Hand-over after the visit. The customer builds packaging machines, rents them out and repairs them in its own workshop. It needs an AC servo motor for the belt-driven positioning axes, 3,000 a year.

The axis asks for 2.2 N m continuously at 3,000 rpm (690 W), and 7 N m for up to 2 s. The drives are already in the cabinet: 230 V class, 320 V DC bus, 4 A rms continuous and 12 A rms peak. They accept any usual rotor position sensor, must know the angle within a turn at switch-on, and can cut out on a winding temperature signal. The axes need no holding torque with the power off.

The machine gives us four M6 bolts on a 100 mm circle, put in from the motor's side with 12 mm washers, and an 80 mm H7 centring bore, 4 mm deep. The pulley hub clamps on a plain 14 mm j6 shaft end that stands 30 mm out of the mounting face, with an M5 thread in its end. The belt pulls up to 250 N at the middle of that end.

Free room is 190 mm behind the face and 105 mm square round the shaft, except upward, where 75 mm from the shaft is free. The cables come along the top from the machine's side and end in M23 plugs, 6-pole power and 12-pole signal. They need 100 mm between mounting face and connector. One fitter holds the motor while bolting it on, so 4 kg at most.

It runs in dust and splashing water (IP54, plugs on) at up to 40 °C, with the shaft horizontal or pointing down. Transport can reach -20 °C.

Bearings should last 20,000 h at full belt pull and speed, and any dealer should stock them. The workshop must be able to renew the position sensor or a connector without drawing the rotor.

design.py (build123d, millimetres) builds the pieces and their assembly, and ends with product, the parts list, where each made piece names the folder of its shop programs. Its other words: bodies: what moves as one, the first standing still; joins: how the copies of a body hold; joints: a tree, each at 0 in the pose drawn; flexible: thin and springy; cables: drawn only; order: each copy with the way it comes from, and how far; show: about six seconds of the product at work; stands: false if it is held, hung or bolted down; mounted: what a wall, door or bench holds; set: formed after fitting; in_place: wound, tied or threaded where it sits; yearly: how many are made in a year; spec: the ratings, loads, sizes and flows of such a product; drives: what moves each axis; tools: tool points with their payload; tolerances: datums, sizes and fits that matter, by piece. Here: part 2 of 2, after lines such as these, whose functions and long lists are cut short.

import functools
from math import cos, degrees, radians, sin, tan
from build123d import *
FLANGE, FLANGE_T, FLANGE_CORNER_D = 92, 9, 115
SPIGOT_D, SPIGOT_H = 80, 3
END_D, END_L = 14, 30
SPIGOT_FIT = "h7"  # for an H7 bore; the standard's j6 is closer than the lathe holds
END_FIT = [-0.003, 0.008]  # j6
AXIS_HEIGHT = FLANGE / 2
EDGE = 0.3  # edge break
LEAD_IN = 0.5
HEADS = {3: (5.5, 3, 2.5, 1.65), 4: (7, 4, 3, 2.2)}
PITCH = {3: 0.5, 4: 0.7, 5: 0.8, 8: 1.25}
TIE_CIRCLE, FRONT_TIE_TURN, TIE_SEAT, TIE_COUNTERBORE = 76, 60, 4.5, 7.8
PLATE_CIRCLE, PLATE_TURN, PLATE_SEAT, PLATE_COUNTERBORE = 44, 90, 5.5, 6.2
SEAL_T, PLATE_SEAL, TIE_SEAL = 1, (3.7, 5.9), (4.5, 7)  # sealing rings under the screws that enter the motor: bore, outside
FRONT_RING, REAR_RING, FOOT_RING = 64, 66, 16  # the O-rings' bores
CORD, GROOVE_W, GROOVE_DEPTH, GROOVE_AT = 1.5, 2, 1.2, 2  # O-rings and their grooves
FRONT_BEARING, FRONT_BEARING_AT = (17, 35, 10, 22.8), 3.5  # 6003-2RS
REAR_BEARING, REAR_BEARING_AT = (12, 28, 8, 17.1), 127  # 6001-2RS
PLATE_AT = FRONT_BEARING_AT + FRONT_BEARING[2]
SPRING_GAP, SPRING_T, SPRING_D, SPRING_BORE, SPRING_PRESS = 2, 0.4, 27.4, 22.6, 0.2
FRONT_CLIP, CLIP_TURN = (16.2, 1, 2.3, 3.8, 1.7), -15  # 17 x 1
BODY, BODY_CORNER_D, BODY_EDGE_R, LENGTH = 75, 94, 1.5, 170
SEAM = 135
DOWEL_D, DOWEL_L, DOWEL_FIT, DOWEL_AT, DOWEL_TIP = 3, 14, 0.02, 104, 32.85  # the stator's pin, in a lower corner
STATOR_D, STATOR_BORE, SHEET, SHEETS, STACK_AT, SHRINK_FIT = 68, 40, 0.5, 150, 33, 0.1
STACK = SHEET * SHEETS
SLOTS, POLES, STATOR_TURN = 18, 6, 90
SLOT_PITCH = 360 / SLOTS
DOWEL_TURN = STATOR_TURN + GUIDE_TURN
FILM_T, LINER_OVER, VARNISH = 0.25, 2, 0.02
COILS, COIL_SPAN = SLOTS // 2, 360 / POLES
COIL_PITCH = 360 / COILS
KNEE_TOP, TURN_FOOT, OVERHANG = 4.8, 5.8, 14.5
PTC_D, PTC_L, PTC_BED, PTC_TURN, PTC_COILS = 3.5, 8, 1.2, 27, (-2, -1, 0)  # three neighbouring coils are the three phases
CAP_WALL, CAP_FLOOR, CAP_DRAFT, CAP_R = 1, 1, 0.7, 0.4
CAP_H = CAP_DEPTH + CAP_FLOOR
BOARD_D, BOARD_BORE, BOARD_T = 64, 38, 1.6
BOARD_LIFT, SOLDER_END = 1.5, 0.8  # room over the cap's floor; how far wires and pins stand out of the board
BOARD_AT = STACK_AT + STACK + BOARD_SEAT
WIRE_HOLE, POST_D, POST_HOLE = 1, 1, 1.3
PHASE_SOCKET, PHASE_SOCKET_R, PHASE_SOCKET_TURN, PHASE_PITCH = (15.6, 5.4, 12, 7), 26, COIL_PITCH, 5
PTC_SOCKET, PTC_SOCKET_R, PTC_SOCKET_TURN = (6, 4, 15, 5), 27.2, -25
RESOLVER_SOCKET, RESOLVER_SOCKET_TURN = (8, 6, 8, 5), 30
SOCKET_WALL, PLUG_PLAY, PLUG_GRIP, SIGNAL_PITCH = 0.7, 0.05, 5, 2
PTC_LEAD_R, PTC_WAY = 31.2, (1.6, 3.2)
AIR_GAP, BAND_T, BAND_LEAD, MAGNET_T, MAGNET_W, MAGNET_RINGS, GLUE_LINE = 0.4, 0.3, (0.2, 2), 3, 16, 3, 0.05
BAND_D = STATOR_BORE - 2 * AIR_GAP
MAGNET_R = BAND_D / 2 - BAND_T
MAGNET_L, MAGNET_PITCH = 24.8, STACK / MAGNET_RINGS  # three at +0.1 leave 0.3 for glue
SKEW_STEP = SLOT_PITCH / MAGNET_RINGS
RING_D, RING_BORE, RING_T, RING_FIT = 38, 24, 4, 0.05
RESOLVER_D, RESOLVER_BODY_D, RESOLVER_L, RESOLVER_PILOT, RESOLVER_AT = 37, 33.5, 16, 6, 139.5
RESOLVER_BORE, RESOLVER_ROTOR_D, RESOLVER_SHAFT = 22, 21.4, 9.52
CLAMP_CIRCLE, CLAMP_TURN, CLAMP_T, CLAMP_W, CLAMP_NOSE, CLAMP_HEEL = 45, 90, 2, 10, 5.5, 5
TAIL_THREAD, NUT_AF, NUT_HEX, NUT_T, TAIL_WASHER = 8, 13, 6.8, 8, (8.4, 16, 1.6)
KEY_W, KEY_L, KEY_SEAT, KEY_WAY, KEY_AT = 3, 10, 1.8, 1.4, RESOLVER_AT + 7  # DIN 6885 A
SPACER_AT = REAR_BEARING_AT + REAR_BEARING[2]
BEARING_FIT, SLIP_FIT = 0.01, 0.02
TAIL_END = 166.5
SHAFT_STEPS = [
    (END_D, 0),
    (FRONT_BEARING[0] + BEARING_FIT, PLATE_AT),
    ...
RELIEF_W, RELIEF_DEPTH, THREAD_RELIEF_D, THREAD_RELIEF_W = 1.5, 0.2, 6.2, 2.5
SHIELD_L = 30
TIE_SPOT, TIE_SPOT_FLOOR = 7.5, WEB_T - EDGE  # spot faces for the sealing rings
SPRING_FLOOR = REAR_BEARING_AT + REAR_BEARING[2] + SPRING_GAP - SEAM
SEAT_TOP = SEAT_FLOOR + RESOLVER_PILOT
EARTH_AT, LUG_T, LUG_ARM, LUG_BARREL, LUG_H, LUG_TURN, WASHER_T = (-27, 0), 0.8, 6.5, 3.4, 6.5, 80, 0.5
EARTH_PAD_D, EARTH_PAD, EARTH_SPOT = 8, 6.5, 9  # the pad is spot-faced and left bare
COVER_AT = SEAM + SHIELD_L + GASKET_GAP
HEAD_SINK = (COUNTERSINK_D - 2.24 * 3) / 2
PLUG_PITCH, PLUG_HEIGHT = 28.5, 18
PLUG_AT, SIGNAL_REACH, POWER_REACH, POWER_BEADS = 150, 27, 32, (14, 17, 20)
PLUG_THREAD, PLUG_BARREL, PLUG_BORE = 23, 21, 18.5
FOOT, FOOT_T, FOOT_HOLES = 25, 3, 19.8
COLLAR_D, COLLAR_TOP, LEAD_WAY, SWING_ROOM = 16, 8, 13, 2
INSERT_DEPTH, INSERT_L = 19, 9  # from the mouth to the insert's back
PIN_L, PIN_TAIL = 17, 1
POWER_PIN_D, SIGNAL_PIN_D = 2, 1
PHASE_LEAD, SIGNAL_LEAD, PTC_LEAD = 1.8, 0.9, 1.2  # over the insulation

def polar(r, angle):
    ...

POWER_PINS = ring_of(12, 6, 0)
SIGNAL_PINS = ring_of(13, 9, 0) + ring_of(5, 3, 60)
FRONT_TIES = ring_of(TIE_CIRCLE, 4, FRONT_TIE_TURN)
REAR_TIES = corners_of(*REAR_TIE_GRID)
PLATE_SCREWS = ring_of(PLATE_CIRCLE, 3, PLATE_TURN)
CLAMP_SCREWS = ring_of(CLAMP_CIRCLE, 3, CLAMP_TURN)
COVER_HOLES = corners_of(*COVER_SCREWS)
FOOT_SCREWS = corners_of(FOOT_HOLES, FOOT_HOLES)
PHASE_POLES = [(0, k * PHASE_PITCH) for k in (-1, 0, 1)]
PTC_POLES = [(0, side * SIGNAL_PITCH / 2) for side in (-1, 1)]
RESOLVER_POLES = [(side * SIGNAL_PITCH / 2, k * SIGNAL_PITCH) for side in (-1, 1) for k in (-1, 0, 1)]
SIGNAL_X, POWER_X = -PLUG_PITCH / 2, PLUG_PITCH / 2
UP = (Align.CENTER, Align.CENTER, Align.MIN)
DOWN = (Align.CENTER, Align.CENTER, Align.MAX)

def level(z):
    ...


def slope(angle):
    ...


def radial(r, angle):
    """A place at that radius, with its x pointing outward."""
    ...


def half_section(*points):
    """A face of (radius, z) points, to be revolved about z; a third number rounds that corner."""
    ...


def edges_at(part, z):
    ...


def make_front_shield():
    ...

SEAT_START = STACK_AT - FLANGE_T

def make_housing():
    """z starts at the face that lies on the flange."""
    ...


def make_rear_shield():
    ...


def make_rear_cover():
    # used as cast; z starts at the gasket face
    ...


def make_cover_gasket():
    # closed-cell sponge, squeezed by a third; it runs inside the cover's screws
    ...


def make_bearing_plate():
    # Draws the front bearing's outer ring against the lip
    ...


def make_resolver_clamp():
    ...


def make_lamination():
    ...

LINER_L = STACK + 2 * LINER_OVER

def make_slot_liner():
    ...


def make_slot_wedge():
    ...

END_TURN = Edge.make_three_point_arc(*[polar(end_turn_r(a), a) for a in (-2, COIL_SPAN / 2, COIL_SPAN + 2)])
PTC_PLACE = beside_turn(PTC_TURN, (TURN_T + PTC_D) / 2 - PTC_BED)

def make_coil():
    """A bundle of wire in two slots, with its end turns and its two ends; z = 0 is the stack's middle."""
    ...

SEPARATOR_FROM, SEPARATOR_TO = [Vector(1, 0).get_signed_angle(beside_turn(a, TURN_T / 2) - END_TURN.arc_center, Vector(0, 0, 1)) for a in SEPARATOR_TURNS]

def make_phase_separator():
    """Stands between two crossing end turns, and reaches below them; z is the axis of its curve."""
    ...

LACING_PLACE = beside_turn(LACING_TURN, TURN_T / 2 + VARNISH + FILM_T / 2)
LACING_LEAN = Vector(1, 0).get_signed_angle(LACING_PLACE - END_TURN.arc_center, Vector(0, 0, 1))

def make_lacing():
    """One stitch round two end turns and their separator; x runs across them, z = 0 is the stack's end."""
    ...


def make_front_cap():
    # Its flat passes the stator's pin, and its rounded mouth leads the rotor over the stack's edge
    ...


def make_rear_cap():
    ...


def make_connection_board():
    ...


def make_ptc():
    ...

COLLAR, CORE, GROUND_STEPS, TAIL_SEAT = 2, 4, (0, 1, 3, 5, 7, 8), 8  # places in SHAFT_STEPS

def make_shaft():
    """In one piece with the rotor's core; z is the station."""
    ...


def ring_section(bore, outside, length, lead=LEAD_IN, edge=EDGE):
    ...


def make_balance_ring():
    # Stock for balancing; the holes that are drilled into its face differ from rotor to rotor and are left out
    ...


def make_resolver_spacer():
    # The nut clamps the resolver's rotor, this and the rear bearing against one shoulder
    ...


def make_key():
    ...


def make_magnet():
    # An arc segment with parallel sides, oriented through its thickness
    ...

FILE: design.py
def make_rotor_band():
    # Turned to size once cured, with a lead-in at each end
    r, (drop, run) = BAND_D / 2, BAND_LEAD
    with BuildPart() as band:
        revolve(half_section((MAGNET_R, 0), (r - drop, 0), (r, run), (r, STACK - run), (r - drop, STACK), (MAGNET_R, STACK)), Axis.Z)
    return band.part


# ---------------------------------------------------------------- standard parts

def ball_row(bearing):
    """Radius of the balls' circle, and of a ball."""
    bore, outside = bearing[:2]
    return (bore + outside) / 4, 0.14 * (outside - bore)


def make_inner_ring(bearing):
    bore, _, width, shoulder = bearing
    pitch, ball = ball_row(bearing)
    with BuildPart() as ring:
        revolve(ring_section(bore, shoulder, width, EDGE, 0.1), Axis.Z)
        with Locations((0, 0, width / 2)):
            Torus(pitch, ball + 0.02, mode=Mode.SUBTRACT)
    return ring.part


def make_outer_ring(bearing):
    _, outside, width, shoulder = bearing
    with BuildPart() as ring:
        revolve(ring_section(shoulder + 0.4, outside, width, 0.1, EDGE), Axis.Z)
        with Locations((0, 0, 0), (0, 0, width)):
            Cylinder(outside / 2 - 1.9, 0.6, mode=Mode.SUBTRACT)
        with Locations((0, 0, width / 2)):
            Torus(*ball_row(bearing))
    return ring.part


def make_circlip(sizes):
    """DIN 471; its lugs lie toward +x."""
    groove, thickness, back, lug, eye = sizes
    r = groove / 2
    with BuildPart() as clip:
        with BuildSketch():
            with Locations((-0.5, 0)):
                Circle(r + back - 0.5)
            for side in (1, -1):
                with Locations(Location(polar(r + lug - 2, 15 * side), 15 * side)):
                    RectangleRounded(4, 3.6, 1.2)
            Circle(r, mode=Mode.SUBTRACT)
            Rectangle(2 * r, 1.2, align=(Align.MIN, Align.CENTER), mode=Mode.SUBTRACT)
            with Locations([polar(r + lug / 2, 15 * side) for side in (1, -1)]):
                Circle(eye / 2, mode=Mode.SUBTRACT)
        extrude(amount=thickness)
    return clip.part


def make_wave_spring():
    # Three waves, 3.1 high when free; it is drawn only 0.2 higher than its room
    rise, steps = SPRING_GAP + SPRING_PRESS - SPRING_T, 12
    with BuildPart() as spring:
        for wave in range(3):
            sections = []
            for k in range(steps + 1):
                z = rise * (1 - cos(radians(360 * k / steps))) / 2
                section = half_section((SPRING_BORE / 2, z), (SPRING_D / 2, z), (SPRING_D / 2, z + SPRING_T), (SPRING_BORE / 2, z + SPRING_T))
                sections.append(section.face().rotate(Axis.Z, 120 * (wave + k / steps)))
            loft(sections)
    return spring.part


def make_o_ring(bore):
    with BuildPart() as ring:
        Torus((bore + CORD) / 2, CORD / 2)
    return ring.part


def hex_socket(z, across):
    with BuildSketch(level(z)) as socket:
        RegularPolygon(across / 2, 6, major_radius=False)
    return socket.sketch


def make_cap_screw(d, length):
    """ISO 4762."""
    head, height, socket, depth = HEADS[d]
    tip = 0.12 * d
    with BuildPart() as screw:
        revolve(half_section((0, -length), (d / 2 - tip, -length), (d / 2, tip - length), (d / 2, 0), (head / 2, 0), (head / 2, 0.9 * height), (0.45 * head, height), (0, height)), Axis.Z)
        extrude(hex_socket(height, socket), amount=-depth, mode=Mode.SUBTRACT)
    return screw.part


def make_button_screw(length):
    """ISO 7380, M3."""
    with BuildPart() as screw:
        with BuildSketch(Plane.XZ):
            with BuildLine():
                Polyline((1.15, 1.65), (0, 1.65), (0, -length), (1.15, -length), (1.5, 0.35 - length), (1.5, 0), (2.85, 0), (2.85, 0.25))
                RadiusArc((2.85, 0.25), (1.15, 1.65), -3.4)
            make_face()
        revolve(axis=Axis.Z)
        extrude(hex_socket(1.65, 2), amount=-1.1, mode=Mode.SUBTRACT)
    return screw.part


def make_countersunk_screw(d, length):
    """ISO 10642."""
    head, tip = 2.24 * d, 0.1 * d
    with BuildPart() as screw:
        revolve(half_section((0, -length), (d / 2 - tip, -length), (d / 2, tip - length), (d / 2, (d - head) / 2), (head / 2, 0), (0, 0)), Axis.Z)
        extrude(hex_socket(0, 2), amount=-1.3, mode=Mode.SUBTRACT)
    return screw.part


def make_tail_nut():
    # ISO 7042, M8, all metal
    bore, collar = TAIL_THREAD / 2, NUT_AF / 2 - 0.4
    with BuildPart() as nut:
        extrude(hex_socket(0, NUT_AF), amount=NUT_HEX)
        revolve(ring_section(TAIL_THREAD, NUT_AF + 2.4, NUT_HEX, 0.1, 1.2), Axis.Z, mode=Mode.INTERSECT)
        revolve(half_section((bore, NUT_HEX - 1), (collar, NUT_HEX - 1), (collar, NUT_T, 0.9), (bore, NUT_T)), Axis.Z)
    return nut.part


def make_sealing_ring(sizes):
    bore, outside = sizes
    with BuildPart() as ring:
        Cylinder(outside / 2, SEAL_T, align=UP)
        Hole(bore / 2)
    return ring.part


def make_tail_washer():
    # ISO 7089, M8
    bore, outside, thickness = TAIL_WASHER
    with BuildPart() as washer:
        Cylinder(outside / 2, thickness, align=UP)
        Hole(bore / 2)
    return washer.part


def make_dowel():
    # ISO 2338
    with BuildPart() as dowel:
        Cylinder(DOWEL_D / 2, DOWEL_L, align=UP)
        chamfer(dowel.edges().filter_by(GeomType.CIRCLE), EDGE)
    return dowel.part


def keyed_outline(z, sizes, inset):
    """A connector's section, with x across it; two cut corners let the plug in one way round only."""
    length, width = sizes[:2]
    with BuildSketch(level(z)) as outline:
        Rectangle(width - 2 * inset, length - 2 * inset)
        chamfer(outline.vertices().group_by(Axis.X)[-1], 0.8)
    return outline.sketch


def make_socket(sizes, posts=()):
    length, width, height, depth = sizes
    with BuildPart() as socket:
        with BuildSketch():
            RectangleRounded(width, length, CAP_R)
        extrude(amount=height)
        extrude(keyed_outline(height, sizes, SOCKET_WALL), amount=-depth, mode=Mode.SUBTRACT)
        for post in posts:
            with Locations(post):
                Cylinder(POST_D / 2, BOARD_T + SOLDER_END, align=DOWN)
    return socket.part


def make_plug(sizes):
    # z = 0 is its nose
    with BuildPart() as plug:
        extrude(keyed_outline(0, sizes, SOCKET_WALL + PLUG_PLAY), amount=sizes[3] + PLUG_GRIP)
        chamfer(edges_at(plug, 0), EDGE)
    return plug.part


def make_resolver_stator():
    r, bore = (RESOLVER_D - SLIP_FIT) / 2, RESOLVER_BORE / 2
    with BuildPart() as stator:
        revolve(half_section((bore, 0), (r - EDGE, 0), (r, EDGE), (r, RESOLVER_PILOT), (RESOLVER_BODY_D / 2, RESOLVER_PILOT),
                             (RESOLVER_BODY_D / 2, RESOLVER_L - LEAD_IN), (RESOLVER_BODY_D / 2 - LEAD_IN, RESOLVER_L), (bore, RESOLVER_L)), Axis.Z)
    return stator.part


def make_resolver_rotor():
    with BuildPart() as rotor:
        revolve(ring_section(RESOLVER_SHAFT, RESOLVER_ROTOR_D, RESOLVER_L, 0.2, 1), Axis.Z)
        Box(RESOLVER_SHAFT / 2 + KEY_WAY, KEY_W, RESOLVER_L, align=(Align.MIN, Align.CENTER, Align.MIN), mode=Mode.SUBTRACT)
    return rotor.part


def make_earth_lug():
    # an angled ring terminal for M4; its barrel stands toward +x
    with BuildPart() as lug:
        with BuildSketch():
            Circle(EARTH_PAD_D / 2)
            Rectangle(LUG_ARM, LUG_BARREL - 0.4, align=(Align.MIN, Align.CENTER))
            Circle(4.3 / 2, mode=Mode.SUBTRACT)
        extrude(amount=LUG_T)
        with BuildSketch():
            with Locations((LUG_ARM, 0)):
                Circle(LUG_BARREL / 2)
                Circle(PHASE_LEAD / 2, mode=Mode.SUBTRACT)
        extrude(amount=LUG_H)
    return lug.part


def make_toothed_washer():
    # DIN 6797 A, M4, pressed flat
    with BuildPart() as washer:
        with BuildSketch():
            Circle(EARTH_PAD_D / 2)
            Circle(4.3 / 2, mode=Mode.SUBTRACT)
            with PolarLocations(EARTH_PAD_D / 2, 8):
                Rectangle(1.8, 1.2, mode=Mode.SUBTRACT)
        extrude(amount=WASHER_T)
    return washer.part


def make_spring_washer():
    # DIN 137, M4
    with BuildPart() as washer:
        Cylinder(9 / 2, WASHER_T, align=UP)
        Hole(4.3 / 2)
    return washer.part


# The receptacles' pieces stand on the rear shield's roof, z up, mouth toward -y.
# Each head is sold on its flange, where it turns stiffly on a seal of its own.

def make_receptacle_flange():
    with BuildPart() as flange:
        with BuildSketch():
            RectangleRounded(FOOT, FOOT, (FOOT - FOOT_HOLES) / 2)
        extrude(amount=FOOT_T)
        Cylinder((COLLAR_D - 2 * SLIP_FIT) / 2, COLLAR_TOP, align=UP)
        chamfer(edges_at(flange, COLLAR_TOP), LEAD_IN)
        Hole(LEAD_WAY / 2)
        with Locations(FOOT_SCREWS):
            Hole(3.2 / 2)
        with BuildSketch():
            Circle(FOOT_RING / 2 + GROOVE_W)
            Circle(FOOT_RING / 2, mode=Mode.SUBTRACT)
        extrude(amount=GROOVE_DEPTH, mode=Mode.SUBTRACT)
    return flange.part


def across_barrel(reach):
    """The plane across a receptacle's barrel, reach in front of its neck."""
    return Plane(origin=(0, -reach, PLUG_HEIGHT), x_dir=(1, 0, 0), z_dir=(0, -1, 0))


def make_receptacle_shell(reach, beads=()):
    """The angled shell with its M23 x 1 coupling thread; beads: where collars run round its barrel."""
    r, crest = PLUG_BARREL / 2, PLUG_THREAD / 2
    with BuildPart() as shell:
        with BuildSketch(level(FOOT_T + SWING_ROOM)) as block:
            with Locations((0, -2)):
                Rectangle(PLUG_BARREL, r + 2, align=(Align.CENTER, Align.MIN))
            chamfer(block.vertices().group_by(Axis.Y)[-1], 5.3)
        extrude(amount=PLUG_HEIGHT + crest - FOOT_T - SWING_ROOM)
        fillet(edges_at(shell, PLUG_HEIGHT + crest), 0.6)
        with Locations((0, 0, FOOT_T)):
            Cylinder(r - 0.3, PLUG_HEIGHT - FOOT_T, align=UP)
        with BuildSketch(across_barrel(0)):
            Circle(r - 0.1)
        extrude(amount=reach)
        for start, length in [(reach - 9, 8)] + [(at, 2) for at in beads]:
            with Locations(across_barrel(start)):
                Cylinder(crest, length, align=UP)
        crests = shell.edges().filter_by(GeomType.CIRCLE).filter_by(lambda e: abs(e.radius - crest) < 1e-3)
        chamfer(crests, 0.6)
        with BuildSketch(across_barrel(reach)):
            Circle(PLUG_BORE / 2)
        extrude(amount=-reach - 5, mode=Mode.SUBTRACT)
        # the key that codes the plug
        with BuildSketch(across_barrel(reach - INSERT_DEPTH + INSERT_L)):
            with Locations((-PLUG_BORE / 2, 0)):
                Rectangle(2, 1.5)
        extrude(amount=INSERT_DEPTH - INSERT_L - LEAD_IN)
        Cylinder(COLLAR_D / 2, PLUG_HEIGHT, align=UP, mode=Mode.SUBTRACT)
    return shell.part


def make_insert(pins, d):
    with BuildPart() as insert:
        Cylinder(PLUG_BORE / 2, INSERT_L, align=UP)
        with Locations(pins):
            Hole(d / 2)
    return insert.part


def make_pin(d):
    with BuildPart() as pin:
        Cylinder(d / 2, PIN_L, align=UP)
        fillet(edges_at(pin, PIN_L), 0.4 * d)
    return pin.part


# ---------------------------------------------------------------- places

MOTOR = Plane(origin=(0, 0, AXIS_HEIGHT), x_dir=(-1, 0, 0), z_dir=(0, 1, 0)).location
FORWARD = Rot(180, 0, 0)  # a screw whose head is toward the shaft end
ROOF = AXIS_HEIGHT + BODY / 2
SEAT_STATION, EARTH_STATION = SEAM + SEAT_TOP, SEAM + EARTH_PAD + WASHER_T
STACK_END = STACK_AT + STACK
PTC_AT = STACK_END + OVERHANG - PTC_L - EDGE
TAIL_AT = RESOLVER_AT + RESOLVER_L


def at(station, turn=0, xy=(0, 0)):
    return MOTOR * Pos(*xy, station) * Rot(0, 0, turn)


PHASE_PLACE = at(BOARD_AT + BOARD_T, STATOR_TURN) * radial(PHASE_SOCKET_R, PHASE_SOCKET_TURN)
PTC_SOCKET_PLACE = at(STACK_END + CAP_H, STATOR_TURN) * radial(PTC_SOCKET_R, PTC_SOCKET_TURN)
RESOLVER_SOCKET_PLACE = at(TAIL_AT - LEAD_IN - RESOLVER_SOCKET[2]) * radial((RESOLVER_BODY_D + RESOLVER_SOCKET[1]) / 2, RESOLVER_SOCKET_TURN)


def plugged(place, sizes):
    return place * Pos(0, 0, sizes[2] - sizes[3])


def on_roof(x, z=0, xy=(0, 0)):
    return Pos(x + xy[0], PLUG_AT + xy[1], ROOF + z)


def in_barrel(x, reach, xy=(0, 0)):
    return on_roof(x) * across_barrel(reach).location * Pos(*xy, 0)


if __name__ == "__main__":
    lamination, liner, wedge, coil, magnet = make_lamination(), make_slot_liner(), make_slot_wedge(), make_coil(), make_magnet()
    balance_ring, clamp, foot, foot_ring = make_balance_ring(), make_resolver_clamp(), make_receptacle_flange(), make_o_ring(FOOT_RING)
    tie_screw, plate_screw, foot_screw, clamp_screw = make_cap_screw(4, 12), make_cap_screw(3, 12), make_button_screw(8), make_cap_screw(3, 8)
    cover_screw, power_pin, signal_pin = make_countersunk_screw(3, 10), make_pin(POWER_PIN_D), make_pin(SIGNAL_PIN_D)
    plate_seal, tie_seal = make_sealing_ring(PLATE_SEAL), make_sealing_ring(TIE_SEAL)
    separator, lacing, ptc = make_phase_separator(), make_lacing(), make_ptc()
    slots = [STATOR_TURN + k * SLOT_PITCH for k in range(SLOTS)]
    ring_middle, plugs = GROOVE_AT + GROOVE_W / 2, (SIGNAL_X, POWER_X)
    assembly = Compound(children=[
        at(0) * make_front_shield(),  # Front shield-1
        at(FLANGE_T) * make_housing(),  # Housing-1
        at(SEAM) * make_rear_shield(),  # Rear shield-1
        at(SEAM + SHIELD_L) * make_cover_gasket(),  # Cover gasket-1
        at(COVER_AT) * make_rear_cover(),  # Rear cover-1
        at(PLATE_AT) * make_bearing_plate(),  # Bearing plate-1
        *[at(STACK_AT + k * SHEET, STATOR_TURN) * lamination for k in range(SHEETS)],  # Lamination
        *[at(STACK_AT - LINER_OVER, turn) * liner for turn in slots],  # Slot liner
        *[at(STACK_AT - LINER_OVER, turn) * wedge for turn in slots],  # Slot wedge
        *[at(STACK_AT + STACK / 2, turn) * coil for turn in slots[::2]],  # Coil
        *[at(station, turn) * Location(END_TURN.arc_center, SEPARATOR_FROM) * separator for station in (STACK_AT - OVERHANG, STACK_END + KNEE_TOP) for turn in slots[::2]],  # Phase separator
        *[at(station, turn) * Location(LACING_PLACE, LACING_LEAN) * side * lacing for station, side in ((STACK_AT, FORWARD), (STACK_END, Pos())) for turn in slots[::2]],  # Lacing
        *[at(PTC_AT, STATOR_TURN + k * COIL_PITCH) * Pos(PTC_PLACE) * ptc for k in PTC_COILS],  # PTC
        at(STACK_AT, DOWEL_TURN) * FORWARD * make_front_cap(),  # Front winding cap-1
        at(STACK_END, STATOR_TURN) * make_rear_cap(),  # Rear winding cap-1
        at(BOARD_AT, STATOR_TURN) * make_connection_board(),  # Connection board-1
        PHASE_PLACE * make_socket(PHASE_SOCKET, PHASE_POLES),  # Phase socket-1
        plugged(PHASE_PLACE, PHASE_SOCKET) * make_plug(PHASE_SOCKET),  # Phase plug-1
        PTC_SOCKET_PLACE * make_socket(PTC_SOCKET),  # Thermistor socket-1
        plugged(PTC_SOCKET_PLACE, PTC_SOCKET) * make_plug(PTC_SOCKET),  # Thermistor plug-1
        at(DOWEL_AT, DOWEL_TURN) * Pos(DOWEL_TIP, 0, 0) * Rot(0, 90, 0) * make_dowel(),  # Stator pin-1
        at(0) * make_shaft(),  # Shaft-1
        at(KEY_AT, 0, (RESOLVER_SHAFT / 2 - KEY_SEAT, 0)) * make_key(),  # Key-1
        *[at(station) * balance_ring for station in (STACK_AT - RING_T, STACK_END)],  # Balance ring
        *[at(STACK_AT + (ring + 0.5) * MAGNET_PITCH - MAGNET_L / 2, pole * COIL_SPAN + (ring - 1) * SKEW_STEP) * magnet for ring in range(MAGNET_RINGS) for pole in range(POLES)],  # Magnet
        at(STACK_AT) * make_rotor_band(),  # Rotor band-1
        at(FRONT_BEARING_AT) * make_inner_ring(FRONT_BEARING),  # Front bearing inner ring-1
        at(FRONT_BEARING_AT) * make_outer_ring(FRONT_BEARING),  # Front bearing outer ring-1
        at(FRONT_BEARING_AT - FRONT_CLIP[1], CLIP_TURN) * make_circlip(FRONT_CLIP),  # Bearing circlip-1
        at(REAR_BEARING_AT) * make_inner_ring(REAR_BEARING),  # Rear bearing inner ring-1
        at(REAR_BEARING_AT) * make_outer_ring(REAR_BEARING),  # Rear bearing outer ring-1
        at(SEAM + SPRING_FLOOR - SPRING_GAP - SPRING_PRESS) * make_wave_spring(),  # Wave spring-1
        at(FLANGE_T + ring_middle) * make_o_ring(FRONT_RING),  # Front O-ring-1
        at(SEAM - ring_middle) * make_o_ring(REAR_RING),  # Rear O-ring-1
        at(RESOLVER_AT) * make_resolver_stator(),  # Resolver stator-1
        RESOLVER_SOCKET_PLACE * make_socket(RESOLVER_SOCKET),  # Resolver socket-1
        plugged(RESOLVER_SOCKET_PLACE, RESOLVER_SOCKET) * make_plug(RESOLVER_SOCKET),  # Resolver plug-1
        at(SPACER_AT) * make_resolver_spacer(),  # Resolver spacer-1
        at(RESOLVER_AT) * make_resolver_rotor(),  # Resolver rotor-1
        at(TAIL_AT) * make_tail_washer(),  # Resolver washer-1
        at(TAIL_AT + TAIL_WASHER[2]) * make_tail_nut(),  # Resolver nut-1
        *[at(SEAT_STATION, CLAMP_TURN + k * 360 / len(CLAMP_SCREWS), xy) * clamp for k, xy in enumerate(CLAMP_SCREWS)],  # Resolver clamp
        *[at(SEAT_STATION + CLAMP_T, 0, xy) * clamp_screw for xy in CLAMP_SCREWS],  # Clamp screw
        at(EARTH_STATION - WASHER_T, 0, EARTH_AT) * make_toothed_washer(),  # Earth contact washer-1
        at(EARTH_STATION, LUG_TURN, EARTH_AT) * make_earth_lug(),  # Earth lug-1
        at(EARTH_STATION + LUG_T, 0, EARTH_AT) * make_spring_washer(),  # Earth washer-1
        at(EARTH_STATION + LUG_T + WASHER_T, 0, EARTH_AT) * make_cap_screw(4, 8),  # Earth screw-1
        *[at(TIE_SEAT, 0, xy) * FORWARD * tie_screw for xy in FRONT_TIES],  # Flange screw
        *[at(PLATE_SEAT - SEAL_T, 0, xy) * plate_seal for xy in PLATE_SCREWS],  # Front sealing ring
        *[at(PLATE_SEAT - SEAL_T, 0, xy) * FORWARD * plate_screw for xy in PLATE_SCREWS],  # Bearing screw
        *[at(SEAM + TIE_SPOT_FLOOR, 0, xy) * tie_seal for xy in REAR_TIES],  # Rear sealing ring
        *[at(SEAM + TIE_SPOT_FLOOR + SEAL_T, 0, xy) * tie_screw for xy in REAR_TIES],  # Shield screw
        *[at(LENGTH - HEAD_SINK, 0, xy) * cover_screw for xy in COVER_HOLES],  # Cover screw
        *[on_roof(x, GROOVE_DEPTH / 2) * foot_ring for x in plugs],  # Receptacle O-ring
        *[on_roof(x, FOOT_T, xy) * foot_screw for x in plugs for xy in FOOT_SCREWS],  # Receptacle screw
        on_roof(SIGNAL_X) * foot,  # Signal flange-1
        on_roof(SIGNAL_X) * make_receptacle_shell(SIGNAL_REACH),  # Signal receptacle-1
        in_barrel(SIGNAL_X, SIGNAL_REACH - INSERT_DEPTH) * make_insert(SIGNAL_PINS, SIGNAL_PIN_D),  # Signal insert-1

        *[in_barrel(SIGNAL_X, SIGNAL_REACH - INSERT_DEPTH - PIN_TAIL, xy) * signal_pin for xy in SIGNAL_PINS],  # Signal pin
        on_roof(POWER_X) * foot,  # Power flange-1
        on_roof(POWER_X) * make_receptacle_shell(POWER_REACH, POWER_BEADS),  # Power receptacle-1
        in_barrel(POWER_X, POWER_REACH - INSERT_DEPTH) * make_insert(POWER_PINS, POWER_PIN_D),  # Power insert-1
        *[in_barrel(POWER_X, POWER_REACH - INSERT_DEPTH - PIN_TAIL, xy) * power_pin for xy in POWER_PINS],  # Power pin
    ])


# ---------------------------------------------------------------- leads

REAR, FRONT, RISE, DROP = [0, 1, 0], [0, -1, 0], [0, 0, 1], [0, 0, -1]
BEND, LOOP_START, LOOP_AT = 3.2, 3, 163  # bend radius in diameters; where the loops begin behind a plug, and where they turn
PTC_RUNS = (0.7, 2)  # heights behind the stack


def spot(station, r, angle):
    x, y = polar(r, angle)
    return [-x, station, AXIS_HEIGHT + y]


def outward(angle):
    x, y = polar(1, angle)
    return [-x, 0, y]


def cable(d, colour, way):
    return {"d": d, "finish": f"{colour} plastic", "through": [["frame", list(point), list(heading)] for point, heading in way]}


def bent(corners, radius):
    """Points and headings along straight runs from corner to corner, with round bends between them."""
    corners = [Vector(*corner) for corner in corners]
    headings = [(b - a).normalized() for a, b in zip(corners, corners[1:])]
    way = [(corners[0], headings[0])]
    for corner, before, after in zip(corners[1:], headings, headings[1:]):
        reach = radius * slope(before.get_angle(after) / 2)
        way += [(corner - before * reach, before), (corner + after * reach, after)]
    way.append((corners[-1], headings[-1]))
    return [step for k, step in enumerate(way) if k == 0 or (step[0] - way[k - 1][0]).length > 0.1]


def lead(d, colour, corners, plug_x, riser, pin):
    """A lead that runs round corners, up through the roof at riser, and forward into the crimp of its pin."""
    x, y = plug_x + riser[0], PLUG_AT + riser[1]
    tail = PLUG_AT - (POWER_REACH if plug_x == POWER_X else SIGNAL_REACH) + INSERT_DEPTH + PIN_TAIL
    bend = min(PLUG_HEIGHT + pin[1] - COLLAR_TOP + 2, y - tail)
    across, height = plug_x + pin[0], ROOF + PLUG_HEIGHT + pin[1]
    way = bent([*corners, (x, y, corners[-1][2]), (x, y, height - bend)], BEND * d) + [([across, y - bend, height], FRONT)]
    if y - bend > tail + 0.1:
        way.append(([across, tail, height], FRONT))
    return cable(d, colour, way)


def plug_tail(place, sizes, pole):
    """Where a lead leaves the back of an inner plug."""
    return (place * Pos(*pole, sizes[2] + PLUG_GRIP)).position


def hanging_loop(tail, d):
    """Corners of a lead that leaves its plug toward the rear, dips, and comes forward again."""
    (x, y, z), r = tail, BEND * d
    front = y + r + LOOP_START
    return [(x, y, z), (x, front, z), (x, front, z - 2 * r), (x, front + 2 * r, z - 2 * r), (x, front + 2 * r, z)]


# Every lead lies in a service loop, so that its plug can be drawn out through the open rear.
def phase_lead(k, colour, riser, pin):
    corners = hanging_loop(plug_tail(PHASE_PLACE, PHASE_SOCKET, PHASE_POLES[k]), PHASE_LEAD)
    return lead(PHASE_LEAD, colour, corners, POWER_X, riser, POWER_PINS[pin])


def earth_lead():
    x, y = polar(LUG_ARM, LUG_TURN)
    x, z = -EARTH_AT[0] - x, AXIS_HEIGHT + EARTH_AT[1] + y
    corners = [(x, EARTH_STATION + LUG_H, z), (x, LOOP_AT, z), (x, LOOP_AT, AXIS_HEIGHT + 24)]
    return lead(PHASE_LEAD, "green", corners, POWER_X, (2.5, 3.5), POWER_PINS[1])  # green and yellow


def resolver_lead(k, colour, pin):
    x, y, z = plug_tail(RESOLVER_SOCKET_PLACE, RESOLVER_SOCKET, RESOLVER_POLES[k])
    nest = (RESOLVER_SOCKET_PLACE.position.Z - z) / 2  # the lower leads loop round the upper ones
    corners = [(x, y, z), (x, LOOP_AT + 1.5 + nest, z), (x, LOOP_AT + 1.5 + nest, AXIS_HEIGHT + 24 + nest)]
    return lead(SIGNAL_LEAD, colour, corners, SIGNAL_X, (x - SIGNAL_X, 1.5 + nest), SIGNAL_PINS[pin])


def ptc_lead(k, pin):
    tail = plug_tail(PTC_SOCKET_PLACE, PTC_SOCKET, PTC_POLES[k])
    return lead(PTC_LEAD, "white", hanging_loop(tail, PTC_LEAD), SIGNAL_X, (tail.X - SIGNAL_X, -2), SIGNAL_PINS[pin])


def round_the_stack(angle, way, height):
    """A point of a thermistor lead that runs round inside the rear cap, just behind the stack."""
    return spot(STACK_END + height, PTC_LEAD_R, STATOR_TURN + angle), outward(STATOR_TURN + angle + 90 * way)


def from_bead(k, side, way, height):
    """A lead that leaves one side of the k-th bead toward the stack, and turns to run round it."""
    angle = PTC_COILS[k] * COIL_PITCH + PTC_TURN
    angle += side * degrees(PTC_LEAD / 2) / PTC_PLACE.length
    return [(spot(PTC_AT, PTC_PLACE.length + 0.8, STATOR_TURN + angle), FRONT), round_the_stack(angle + 8.5 * way, way, height)]


def backward(way):
    return [(point, [-v for v in heading]) for point, heading in way[::-1]]


def bead_link(k, side):
    """Puts the k-th bead in series with the next."""
    return cable(PTC_LEAD, "yellow", from_bead(k, side, 1, PTC_RUNS[0]) + backward(from_bead(k + 1, side, -1, PTC_RUNS[0])))


def bead_end(k, way):
    """Runs from an outer bead of the three through the cap's floor into the socket."""
    angle, top = PTC_SOCKET_TURN - way * degrees(PTC_LEAD / 2 + 0.1) / PTC_LEAD_R, STACK_END + CAP_H
    inward = Vector(*outward(STATOR_TURN + angle + 180))
    rise = [round_the_stack(angle - 7.5 * way, way, PTC_RUNS[1]),
            *[(spot(station, PTC_LEAD_R, STATOR_TURN + angle), REAR) for station in (STACK_END + PTC_RUNS[1] + 4, top)],
            (spot(top + 3.5, PTC_SOCKET_R + PTC_SOCKET[1] / 2, STATOR_TURN + angle), (inward + Vector(*REAR) * 0.6).normalized())]
    return cable(PTC_LEAD, "blue", from_bead(k, way, way, PTC_RUNS[1]) + rise)


# ---------------------------------------------------------------- product

def copies(name, count):
    return [f"{name}-{k + 1}" for k in range(count)]


def put(names, way, travel):
    return {"put": [names] if isinstance(names, str) else names, "from": way, "travel": travel}


LAMINATIONS, LINERS, WEDGES = copies("Lamination", SHEETS), copies("Slot liner", SLOTS), copies("Slot wedge", SLOTS)
WINDING, MAGNETS = copies("Coil", COILS), copies("Magnet", POLES * MAGNET_RINGS)
SEPARATORS, STITCHES, BEADS = copies("Phase separator", 2 * COILS), copies("Lacing", 2 * COILS), copies("PTC", len(PTC_COILS))
MIDDLE_SHEET = LAMINATIONS[SHEETS // 2]
FRONT_RINGS = ["Front bearing inner ring-1", "Front bearing outer ring-1"]
REAR_RINGS = ["Rear bearing inner ring-1", "Rear bearing outer ring-1"]
SIGNAL_UNIT = "M23 angled rotatable receptacle on a 25 mm flange, 12-pole signal, with insert and crimp pins, IP67, 160 V 7 A"
POWER_UNIT = "M23 angled rotatable receptacle on a 25 mm flange, 6-pole power, with insert and crimp pins, IP67, 630 V 28 A"
RESOLVER_UNIT = "frameless brushless resolver size 15, 2-pole, 7 V 10 kHz, ratio 0.5, rotor with keyway, stator with keyed 6-pole socket and plug"
PHASE_UNIT = "keyed latching wire-to-board connector, socket and plug, 3-pole, pitch 5, 400 V 12 A, 150 C"
THERMISTOR_UNIT = "keyed latching wire-to-wire connector, socket and plug, 2-pole, pitch 2, 100 V 2 A, 150 C"
BLACK = "#1c1c1c paint"

product = {
    "name": "AC servo motor M406D",
    "yearly": 3000,
    "pieces": {
        "Front shield": {"folder": "front_shield", "material": "aluminium A380", "finish": "aluminium"},
        "Housing": {"folder": "housing", "material": "aluminium 6063-T6", "finish": BLACK},
        "Rear shield": {"folder": "rear_shield", "material": "aluminium A380", "finish": BLACK},
        "Rear cover": {"folder": "rear_cover", "material": "aluminium A380", "finish": BLACK},
        "Cover gasket": {"folder": "cover_gasket", "material": "foam", "finish": "black rubber"},  # the grade is closed-cell silicone sponge
        "Bearing plate": {"folder": "bearing_plate", "material": "structural steel S355", "finish": "zinc steel"},
        "Lamination": {"folder": "lamination", "material": "electrical steel M400-50A", "finish": "steel"},
        "Slot liner": {"folder": "slot_liner", "material": "PET", "finish": "#e8e0c4 plastic"},
        "Slot wedge": {"folder": "slot_wedge", "material": "PET", "finish": "#e8e0c4 plastic"},
        "Phase separator": {"folder": "phase_separator", "material": "PET", "finish": "#e8e0c4 plastic"},
        "Front winding cap": {"folder": "front_winding_cap", "material": "PBT-GF30 V0", "finish": "#d8d4c4 plastic"},
        "Rear winding cap": {"folder": "rear_winding_cap", "material": "PBT-GF30 V0", "finish": "#d8d4c4 plastic", "set": True},
        "Connection board": {"folder": "connection_board", "material": "FR4", "finish": "green plastic"},
        "Shaft": {"folder": "shaft", "material": "steel C45", "finish": "steel",
                  "threads": [{"male": True, "d": TAIL_THREAD, "pitch": PITCH[TAIL_THREAD], "from": [0, 0, SHAFT_STEPS[TAIL_SEAT][1] + THREAD_RELIEF_W], "to": [0, 0, TAIL_END]}]},
        "Balance ring": {"folder": "balance_ring", "material": "brass C360", "finish": "brass"},
        "Resolver spacer": {"folder": "resolver_spacer", "material": "free-cutting steel 11SMnPb30", "finish": "steel"},
        "Resolver clamp": {"folder": "resolver_clamp", "material": "structural steel S355", "finish": "zinc steel"},
        # only the wire and the tape are bought: the maker winds the coils and the band
        "Coil": {"bought": "enamelled copper winding wire 0.67 mm, class H, 43 turns", "material": "copper", "finish": "copper", "grams": 34.4},
        "Rotor band": {"bought": "glass-fibre banding tape 0.3 mm, epoxy B-stage", "material": "glass-fibre epoxy", "finish": "#d8c890 plastic", "grams": 5},
        "Lacing": {"bought": "polyester lacing tape 1.5 x 0.15, class F", "material": "polyester", "finish": "white plastic", "grams": 0.01},
        # the sleeves on its beads and leads are the protective separation between the winding and the signal plug
        "PTC": {"bought": "triple PTC thermistor 130 C, DIN 44082, beads and leads with reinforced insulation for 4 kV", "material": "ceramic", "finish": "blue plastic", "grams": 0.3},
        "Phase socket": {"bought": PHASE_UNIT, "material": "PA6-GF30 V0", "finish": "white plastic", "grams": 1.3},
        "Phase plug": {"bought": PHASE_UNIT, "material": "PA6-GF30 V0", "finish": "white plastic", "grams": 1.1},
        "Thermistor socket": {"bought": THERMISTOR_UNIT, "material": "PA6-GF30 V0", "finish": "white plastic", "grams": 0.5},
        "Thermistor plug": {"bought": THERMISTOR_UNIT, "material": "PA6-GF30 V0", "finish": "white plastic", "grams": 0.2},
        "Stator pin": {"bought": f"ISO2338 {DOWEL_D}x{DOWEL_L}"},
        # the banded rotor is magnetised as a whole, north and south by turns from row to row
        "Magnet": {"bought": "NdFeB arc magnet N38SH 16 x 3 x 24.8, nickel-plated, unmagnetised", "material": "neodymium", "finish": "nickel", "grams": 9.2},
        "Key": {"bought": "parallel key DIN 6885 A 3 x 3 x 10", "material": "steel C45", "finish": "steel", "grams": 0.66},
        # both bearings have two rubber seals and grease for life
        "Front bearing inner ring": {"bought": "BEARING 6003"},
        "Front bearing outer ring": {"bought": "BEARING 6003"},
        "Rear bearing inner ring": {"bought": "BEARING 6001"},
        "Rear bearing outer ring": {"bought": "BEARING 6001"},
        "Bearing circlip": {"bought": "circlip DIN 471 17 x 1", "material": "spring steel", "finish": "blackened steel", "grams": 0.8, "flexible": True},
        "Wave spring": {"bought": "wave spring for a 28 mm bearing seat, 22.6 x 27.4 x 0.4, 3.1 high when free, 84 N at 2.0", "material": "spring steel", "finish": "blackened steel", "grams": 0.6, "flexible": True},
        "Front O-ring": {"bought": "ORING 64x1.5", "material": "rubber FKM"},
        "Rear O-ring": {"bought": "ORING 66x1.5", "material": "rubber FKM"},
        "Receptacle O-ring": {"bought": "ORING 16x1.5", "material": "rubber FKM"},
        "Front sealing ring": {"bought": "sealing ring DIN 7603 A 3.5 x 6 x 1, soft aluminium", "material": "aluminium", "finish": "aluminium", "grams": 0.05},
        "Rear sealing ring": {"bought": "bonded sealing ring for M4, 4.5 x 7 x 1, steel with an FKM lip", "material": "steel", "finish": "zinc steel", "grams": 0.15},
        "Resolver stator": {"bought": RESOLVER_UNIT, "material": "steel", "finish": "steel", "grams": 48},
        "Resolver rotor": {"bought": RESOLVER_UNIT, "material": "steel", "finish": "steel", "grams": 24},
        "Resolver socket": {"bought": RESOLVER_UNIT, "material": "PA6-GF30 V0", "finish": "black plastic", "grams": 0.4},
        "Resolver plug": {"bought": RESOLVER_UNIT, "material": "PA6-GF30 V0", "finish": "white plastic", "grams": 0.4},
        "Resolver washer": {"bought": "ISO7089 M8"},
        "Resolver nut": {"bought": "all-metal lock nut ISO 7042 M8", "material": "steel", "finish": "zinc steel", "grams": 5.6,
                         "threads": [{"male": False, "d": TAIL_THREAD, "pitch": PITCH[TAIL_THREAD], "from": [0, 0, 0], "to": [0, 0, NUT_T]}]},
        "Earth contact washer": {"bought": "toothed lock washer DIN 6797 A 4.3", "material": "spring steel", "finish": "zinc steel", "grams": 0.1},
        "Earth lug": {"bought": "ring terminal M4, 1 mm2, angled 90 degrees", "material": "copper", "finish": "tin", "grams": 0.6},
        "Earth washer": {"bought": "DIN137 M4"},
        "Earth screw": {"bought": "ISO4762 M4x8"},
        # the screws below go in with medium-strength threadlocker; it is not listed as a join
        "Flange screw": {"bought": "ISO4762 M4x12", "finish": "zinc steel"},
        "Bearing screw": {"bought": "ISO4762 M3x12", "finish": "zinc steel"},
        "Shield screw": {"bought": "ISO4762 M4x12", "finish": "zinc steel"},
        "Clamp screw": {"bought": "ISO4762 M3x8"},
        "Cover screw": {"bought": "ISO10642 M3x10"},
        "Receptacle screw": {"bought": "ISO7380 M3x8", "finish": "blackened steel"},
        "Signal flange": {"bought": SIGNAL_UNIT, "material": "zinc", "finish": "#26282a paint", "grams": 10},
        "Signal receptacle": {"bought": SIGNAL_UNIT, "material": "zinc", "finish": "#34383c paint", "grams": 39},
        "Signal insert": {"bought": SIGNAL_UNIT, "material": "PBT-GF30 V0", "finish": "black plastic", "grams": 3.5},
        "Signal pin": {"bought": SIGNAL_UNIT, "material": "brass", "finish": "gold", "grams": 0.12},
        "Power flange": {"bought": POWER_UNIT, "material": "zinc", "finish": "#26282a paint", "grams": 10},
        "Power receptacle": {"bought": POWER_UNIT, "material": "zinc", "finish": "#1a1a1c paint", "grams": 40},
        "Power insert": {"bought": POWER_UNIT, "material": "PBT-GF30 V0", "finish": "black plastic", "grams": 3.4},
        "Power pin": {"bought": POWER_UNIT, "material": "brass", "finish": "gold", "grams": 0.45},
    },
    "bodies": {
        "frame": ["Front shield-1", "Housing-1", "Rear shield-1"],
        "rotor": ["Shaft-1", *copies("Balance ring", 2), *MAGNETS, "Rotor band-1", FRONT_RINGS[0], REAR_RINGS[0], "Bearing circlip-1",
                  "Key-1", "Resolver spacer-1", "Resolver rotor-1", "Resolver washer-1", "Resolver nut-1"],
    },
    "joins": [
        # the stack is TIG-welded along its notches, and then ground
        *[[a, b, "weld"] for a, b in zip(LAMINATIONS, LAMINATIONS[1:])],
        # it is not pressed but shrunk into the housing at 150 C
        *[[sheet, "Housing-1", "press"] for sheet in LAMINATIONS],
        ["Stator pin-1", "Housing-1", "press"],
        *[[name, MIDDLE_SHEET, "glue"] for name in LINERS],
        *[[WINDING[k], LINERS[(2 * k + side) % SLOTS], "glue"] for k in range(COILS) for side in (0, 3)],
        *[[WINDING[k], WEDGES[(2 * k + side) % SLOTS], "glue"] for k in range(COILS) for side in (0, 3)],
        *[[name, WINDING[k % COILS], "glue"] for k, name in enumerate(SEPARATORS)],
        *[[name, WINDING[k % COILS], "tie"] for k, name in enumerate(STITCHES)],
        *[[name, WINDING[k], "glue"] for k, name in zip(PTC_COILS, BEADS)],
        # epoxy bonds the caps, and the thermistor socket in its pocket
        ["Front winding cap-1", LAMINATIONS[0], "glue"],
        ["Rear winding cap-1", LAMINATIONS[-1], "glue"],
        ["Thermistor socket-1", "Rear winding cap-1", "glue"],
        ["Rear winding cap-1", "Connection board-1", "stake"],
        *[[name, "Connection board-1", "solder"] for name in (*WINDING, "Phase socket-1")],
        *[[name, "Shaft-1", "press"] for name in (FRONT_RINGS[0], REAR_RINGS[0], *copies("Balance ring", 2))],
        # epoxy, cured at 150 C with the band
        *[[name, "Shaft-1", "glue"] for name in MAGNETS],
        *[["Rotor band-1", name, "glue"] for name in MAGNETS],
    ],
    # the housing and the brass rings grow more than the steel in them, and must still grip when the motor is hot
    "tolerances": {
        "Housing": {"features": [{"at": [STATOR_D / 2, 0, SEAT_START + STACK / 2], "size": "H6"}]},
        "Lamination": {"features": [{"at": [(STATOR_D + SHRINK_FIT) / 2, 0, SHEET / 2], "size": "h5"}]},
        "Balance ring": {"features": [{"at": [RING_BORE / 2, 0, RING_T / 2], "size": "H6"}]},
        # the machine's bore centres the motor by its spigot, and a coupling grips the plain shaft end
        "Front shield": {"features": [{"at": [SPIGOT_D / 2, 0, -SPIGOT_H / 2], "size": SPIGOT_FIT}]},
        "Shaft": {"features": [{"at": [END_D / 2, 0, -END_L / 2], "size": END_FIT}]},
    },
    "joints": [{"name": "shaft", "type": "hinge", "on": "frame", "moves": "rotor", "at": [0, 0, AXIS_HEIGHT], "axis": FRONT}],
    # 0.8 N m/A when hot: 2.9 A continuous, 9.3 A peak; 3,000 rpm
    "drives": [{"joint": "shaft", "by": [MIDDLE_SHEET, "Rotor band-1"], "rated": 2.2, "peak": 7, "speed": 18000, "brake": False}],
    # the motor lifts nothing: this is the 250 N that a belt may pull across the shaft end
    "tools": [{"on": "Shaft-1", "at": [0, -END_L / 2, AXIS_HEIGHT], "payload_kg": 25}],
    # Supply rails, all from the servo drive in the cabinet, which also holds the fuses, the current limit and the stop circuit; the motor never hangs on the mains:
    #   motor: three phases of up to 230 V from a 320 V bus, 2.9 A, 9.3 A peak for 2 s by the drive's I2t limit; power pins U, V, W -> three 0.75 mm2 leads -> phase plug -> connection board -> three coils a phase, in star
    #   earth: power pin PE -> 0.75 mm2 lead -> ring lug on a toothed washer and a bare spot face in the rear shield; the two brake pins are spare
    #   resolver: 7 V at 10 kHz, 50 mA; signal pins 4, 11 -> resolver plug -> reference winding; cosine winding -> pins 3, 5 and sine winding -> pins 6, 7 -> the drive's resolver input
    #   PTC: 2.5 V, 1 mA; one bead in each phase, in series -> thermistor plug -> signal pins 8, 9 -> the drive's thermistor input, which cuts the phases at 130 C
    "cables": [
        phase_lead(0, "black", (-3.5, 0), 4),
        phase_lead(1, "brown", (-0.3, 2.5), 2),
        phase_lead(2, "grey", (4.6, 0), 5),
        earth_lead(),
        *[resolver_lead(k, *wire) for k, wire in enumerate((("orange", 3), ("grey", 10), ("red", 2), ("black", 4), ("yellow", 5), ("blue", 6)))],
        ptc_lead(0, 7),
        ptc_lead(1, 8),
        bead_end(0, 1),
        bead_link(0, -1),
        bead_link(1, 1),
        bead_end(2, -1),
    ],
    "order": [
        {"group": "stator", "steps": [
            {"put": [LAMINATIONS[0]]},
            *[put(sheet, REAR, 5) for sheet in LAMINATIONS[1:]],
            put(LINERS, REAR, LINER_L),
            put(WEDGES, REAR, LINER_L),
            *[{"put": [name], "in_place": "wound"} for name in WINDING],
            put(SEPARATORS[:COILS], FRONT, 12),
            put(SEPARATORS[COILS:], REAR, 12),
            put(BEADS, REAR, 15),
            {"put": STITCHES, "in_place": "tied"},  # the heads are then pressed to size, and the stator is impregnated
            put("Front winding cap-1", FRONT, 20),
            {"group": "connection ring", "steps": [
                {"group": "board", "steps": [{"put": ["Connection board-1"]}, put("Phase socket-1", REAR, 5)]},
                {"put": ["Rear winding cap-1"]},
                put("@board", REAR, 8),
                put("Thermistor socket-1", REAR, 8)]},
            put("@connection ring", REAR, 25)]},  # the coils' ends are soldered, and the thermistor's contacts clicked into their socket
        {"group": "rotor", "steps": [
            {"put": ["Shaft-1"]},
            put("Balance ring-1", FRONT, 70),
            # a jig clocks the magnets to the key seat
            *[put(name, outward(k % POLES * COIL_SPAN + (k // POLES - 1) * SKEW_STEP), 15) for k, name in enumerate(MAGNETS)],
            put("Balance ring-2", REAR, 65),
            {"put": ["Rotor band-1"], "in_place": "wound"},
            # the cured rotor is balanced in two planes to G2.5 (7 g mm) by drilling the rings, 4.8 g mm to a hole of 4 x 3, and then magnetised
            put(REAR_RINGS, REAR, 45),
            put("Resolver spacer-1", REAR, 35),
            put("Key-1", outward(0), 10),  # after the bearing and the spacer, whose bores don't pass over it
            {"group": "front shield", "steps": [
                {"put": ["Front shield-1"]},
                put(FRONT_RINGS, REAR, 15),
                put("Bearing plate-1", REAR, 10),
                put(copies("Front sealing ring", 3), FRONT, 15),
                put(copies("Bearing screw", 3), FRONT, 20),
                put("Front O-ring-1", REAR, 10)]},
            put("@front shield", FRONT, 50),  # pressed on by the inner ring, through the shaft's opening
            put("Bearing circlip-1", FRONT, 40)]},
        {"put": ["Housing-1"]},
        put("Stator pin-1", outward(DOWEL_TURN), 16),
        put("@stator", REAR, 120),  # along the pin, down to its shoulder
        {"group": "rear shield", "steps": [
            {"put": ["Rear shield-1"]},
            put("Rear O-ring-1", FRONT, 12),
            put("Wave spring-1", FRONT, 15)]},
        put("@rear shield", REAR, 45),
        put(copies("Rear sealing ring", 4), REAR, 30),
        put(copies("Shield screw", 4), REAR, 45),
        # the rotor rides between a fixture's centres, one of which reaches in through the rear shield, until both bearings are home
        put("@rotor", FRONT, 185),
        put(copies("Flange screw", 4), FRONT, 25),
        put(["Resolver rotor-1", "Resolver stator-1", "Resolver socket-1"], REAR, 30),
        put("Resolver washer-1", REAR, 15),
        put("Resolver nut-1", REAR, 15),  # 10 N m, with the shaft end held in a collet
        put(copies("Resolver clamp", 3), REAR, 25),
        put(copies("Clamp screw", 3), REAR, 30),  # tightened once the resolver's zero is trimmed to the back EMF, a few degrees at most
        put(copies("Receptacle O-ring", 2), RISE, 10),
        put(["Signal flange-1", "Power flange-1"], RISE, 10),
        put(copies("Receptacle screw", 8), RISE, 20),
        put(["Signal receptacle-1", "Signal insert-1", *copies("Signal pin", len(SIGNAL_PINS))], RISE, 15),
        put(["Power receptacle-1", "Power insert-1", *copies("Power pin", len(POWER_PINS))], RISE, 15),
        put("Earth contact washer-1", REAR, 25),
        put("Earth lug-1", REAR, 25),
        put("Earth washer-1", REAR, 25),
        put("Earth screw-1", REAR, 30),
        put(["Phase plug-1", "Thermistor plug-1", "Resolver plug-1"], REAR, 35),
        put("Cover gasket-1", REAR, 10),
        put("Rear cover-1", REAR, 10),
        put(copies("Cover screw", 4), REAR, 15),
    ],
    "show": [
        {"move": {"shaft": 90}, "seconds": 0.8},
        {"move": {"shaft": 180}, "seconds": 0.8},
        {"move": {"shaft": 900}, "seconds": 2.4, "steady": True},
        {"move": {"shaft": 0}, "seconds": 2},
    ],
    "spec": {
        "size": [FLANGE, LENGTH + END_L, ROOF + PLUG_HEIGHT + PLUG_THREAD / 2],
        "grams": 3400,
        "volts": 230, "watts": 690,  # the servo drive's supply, and the power at the shaft
        "ip": 54,  # with both plugs on
        "mates": [["Front shield-1", "PCD 100"], ["Shaft-1", "M5"]],
        "loads": [{"on": "Shaft-1", "newtons": 250, "way": DROP, "at": [0, -END_L / 2, AXIS_HEIGHT]}, {"joint": "shaft", "newton_metres": 7}],
    },
    "stands": False,
    "mounted": ["Front shield-1"],  # four M6 bolts hold the flange to its machine
}
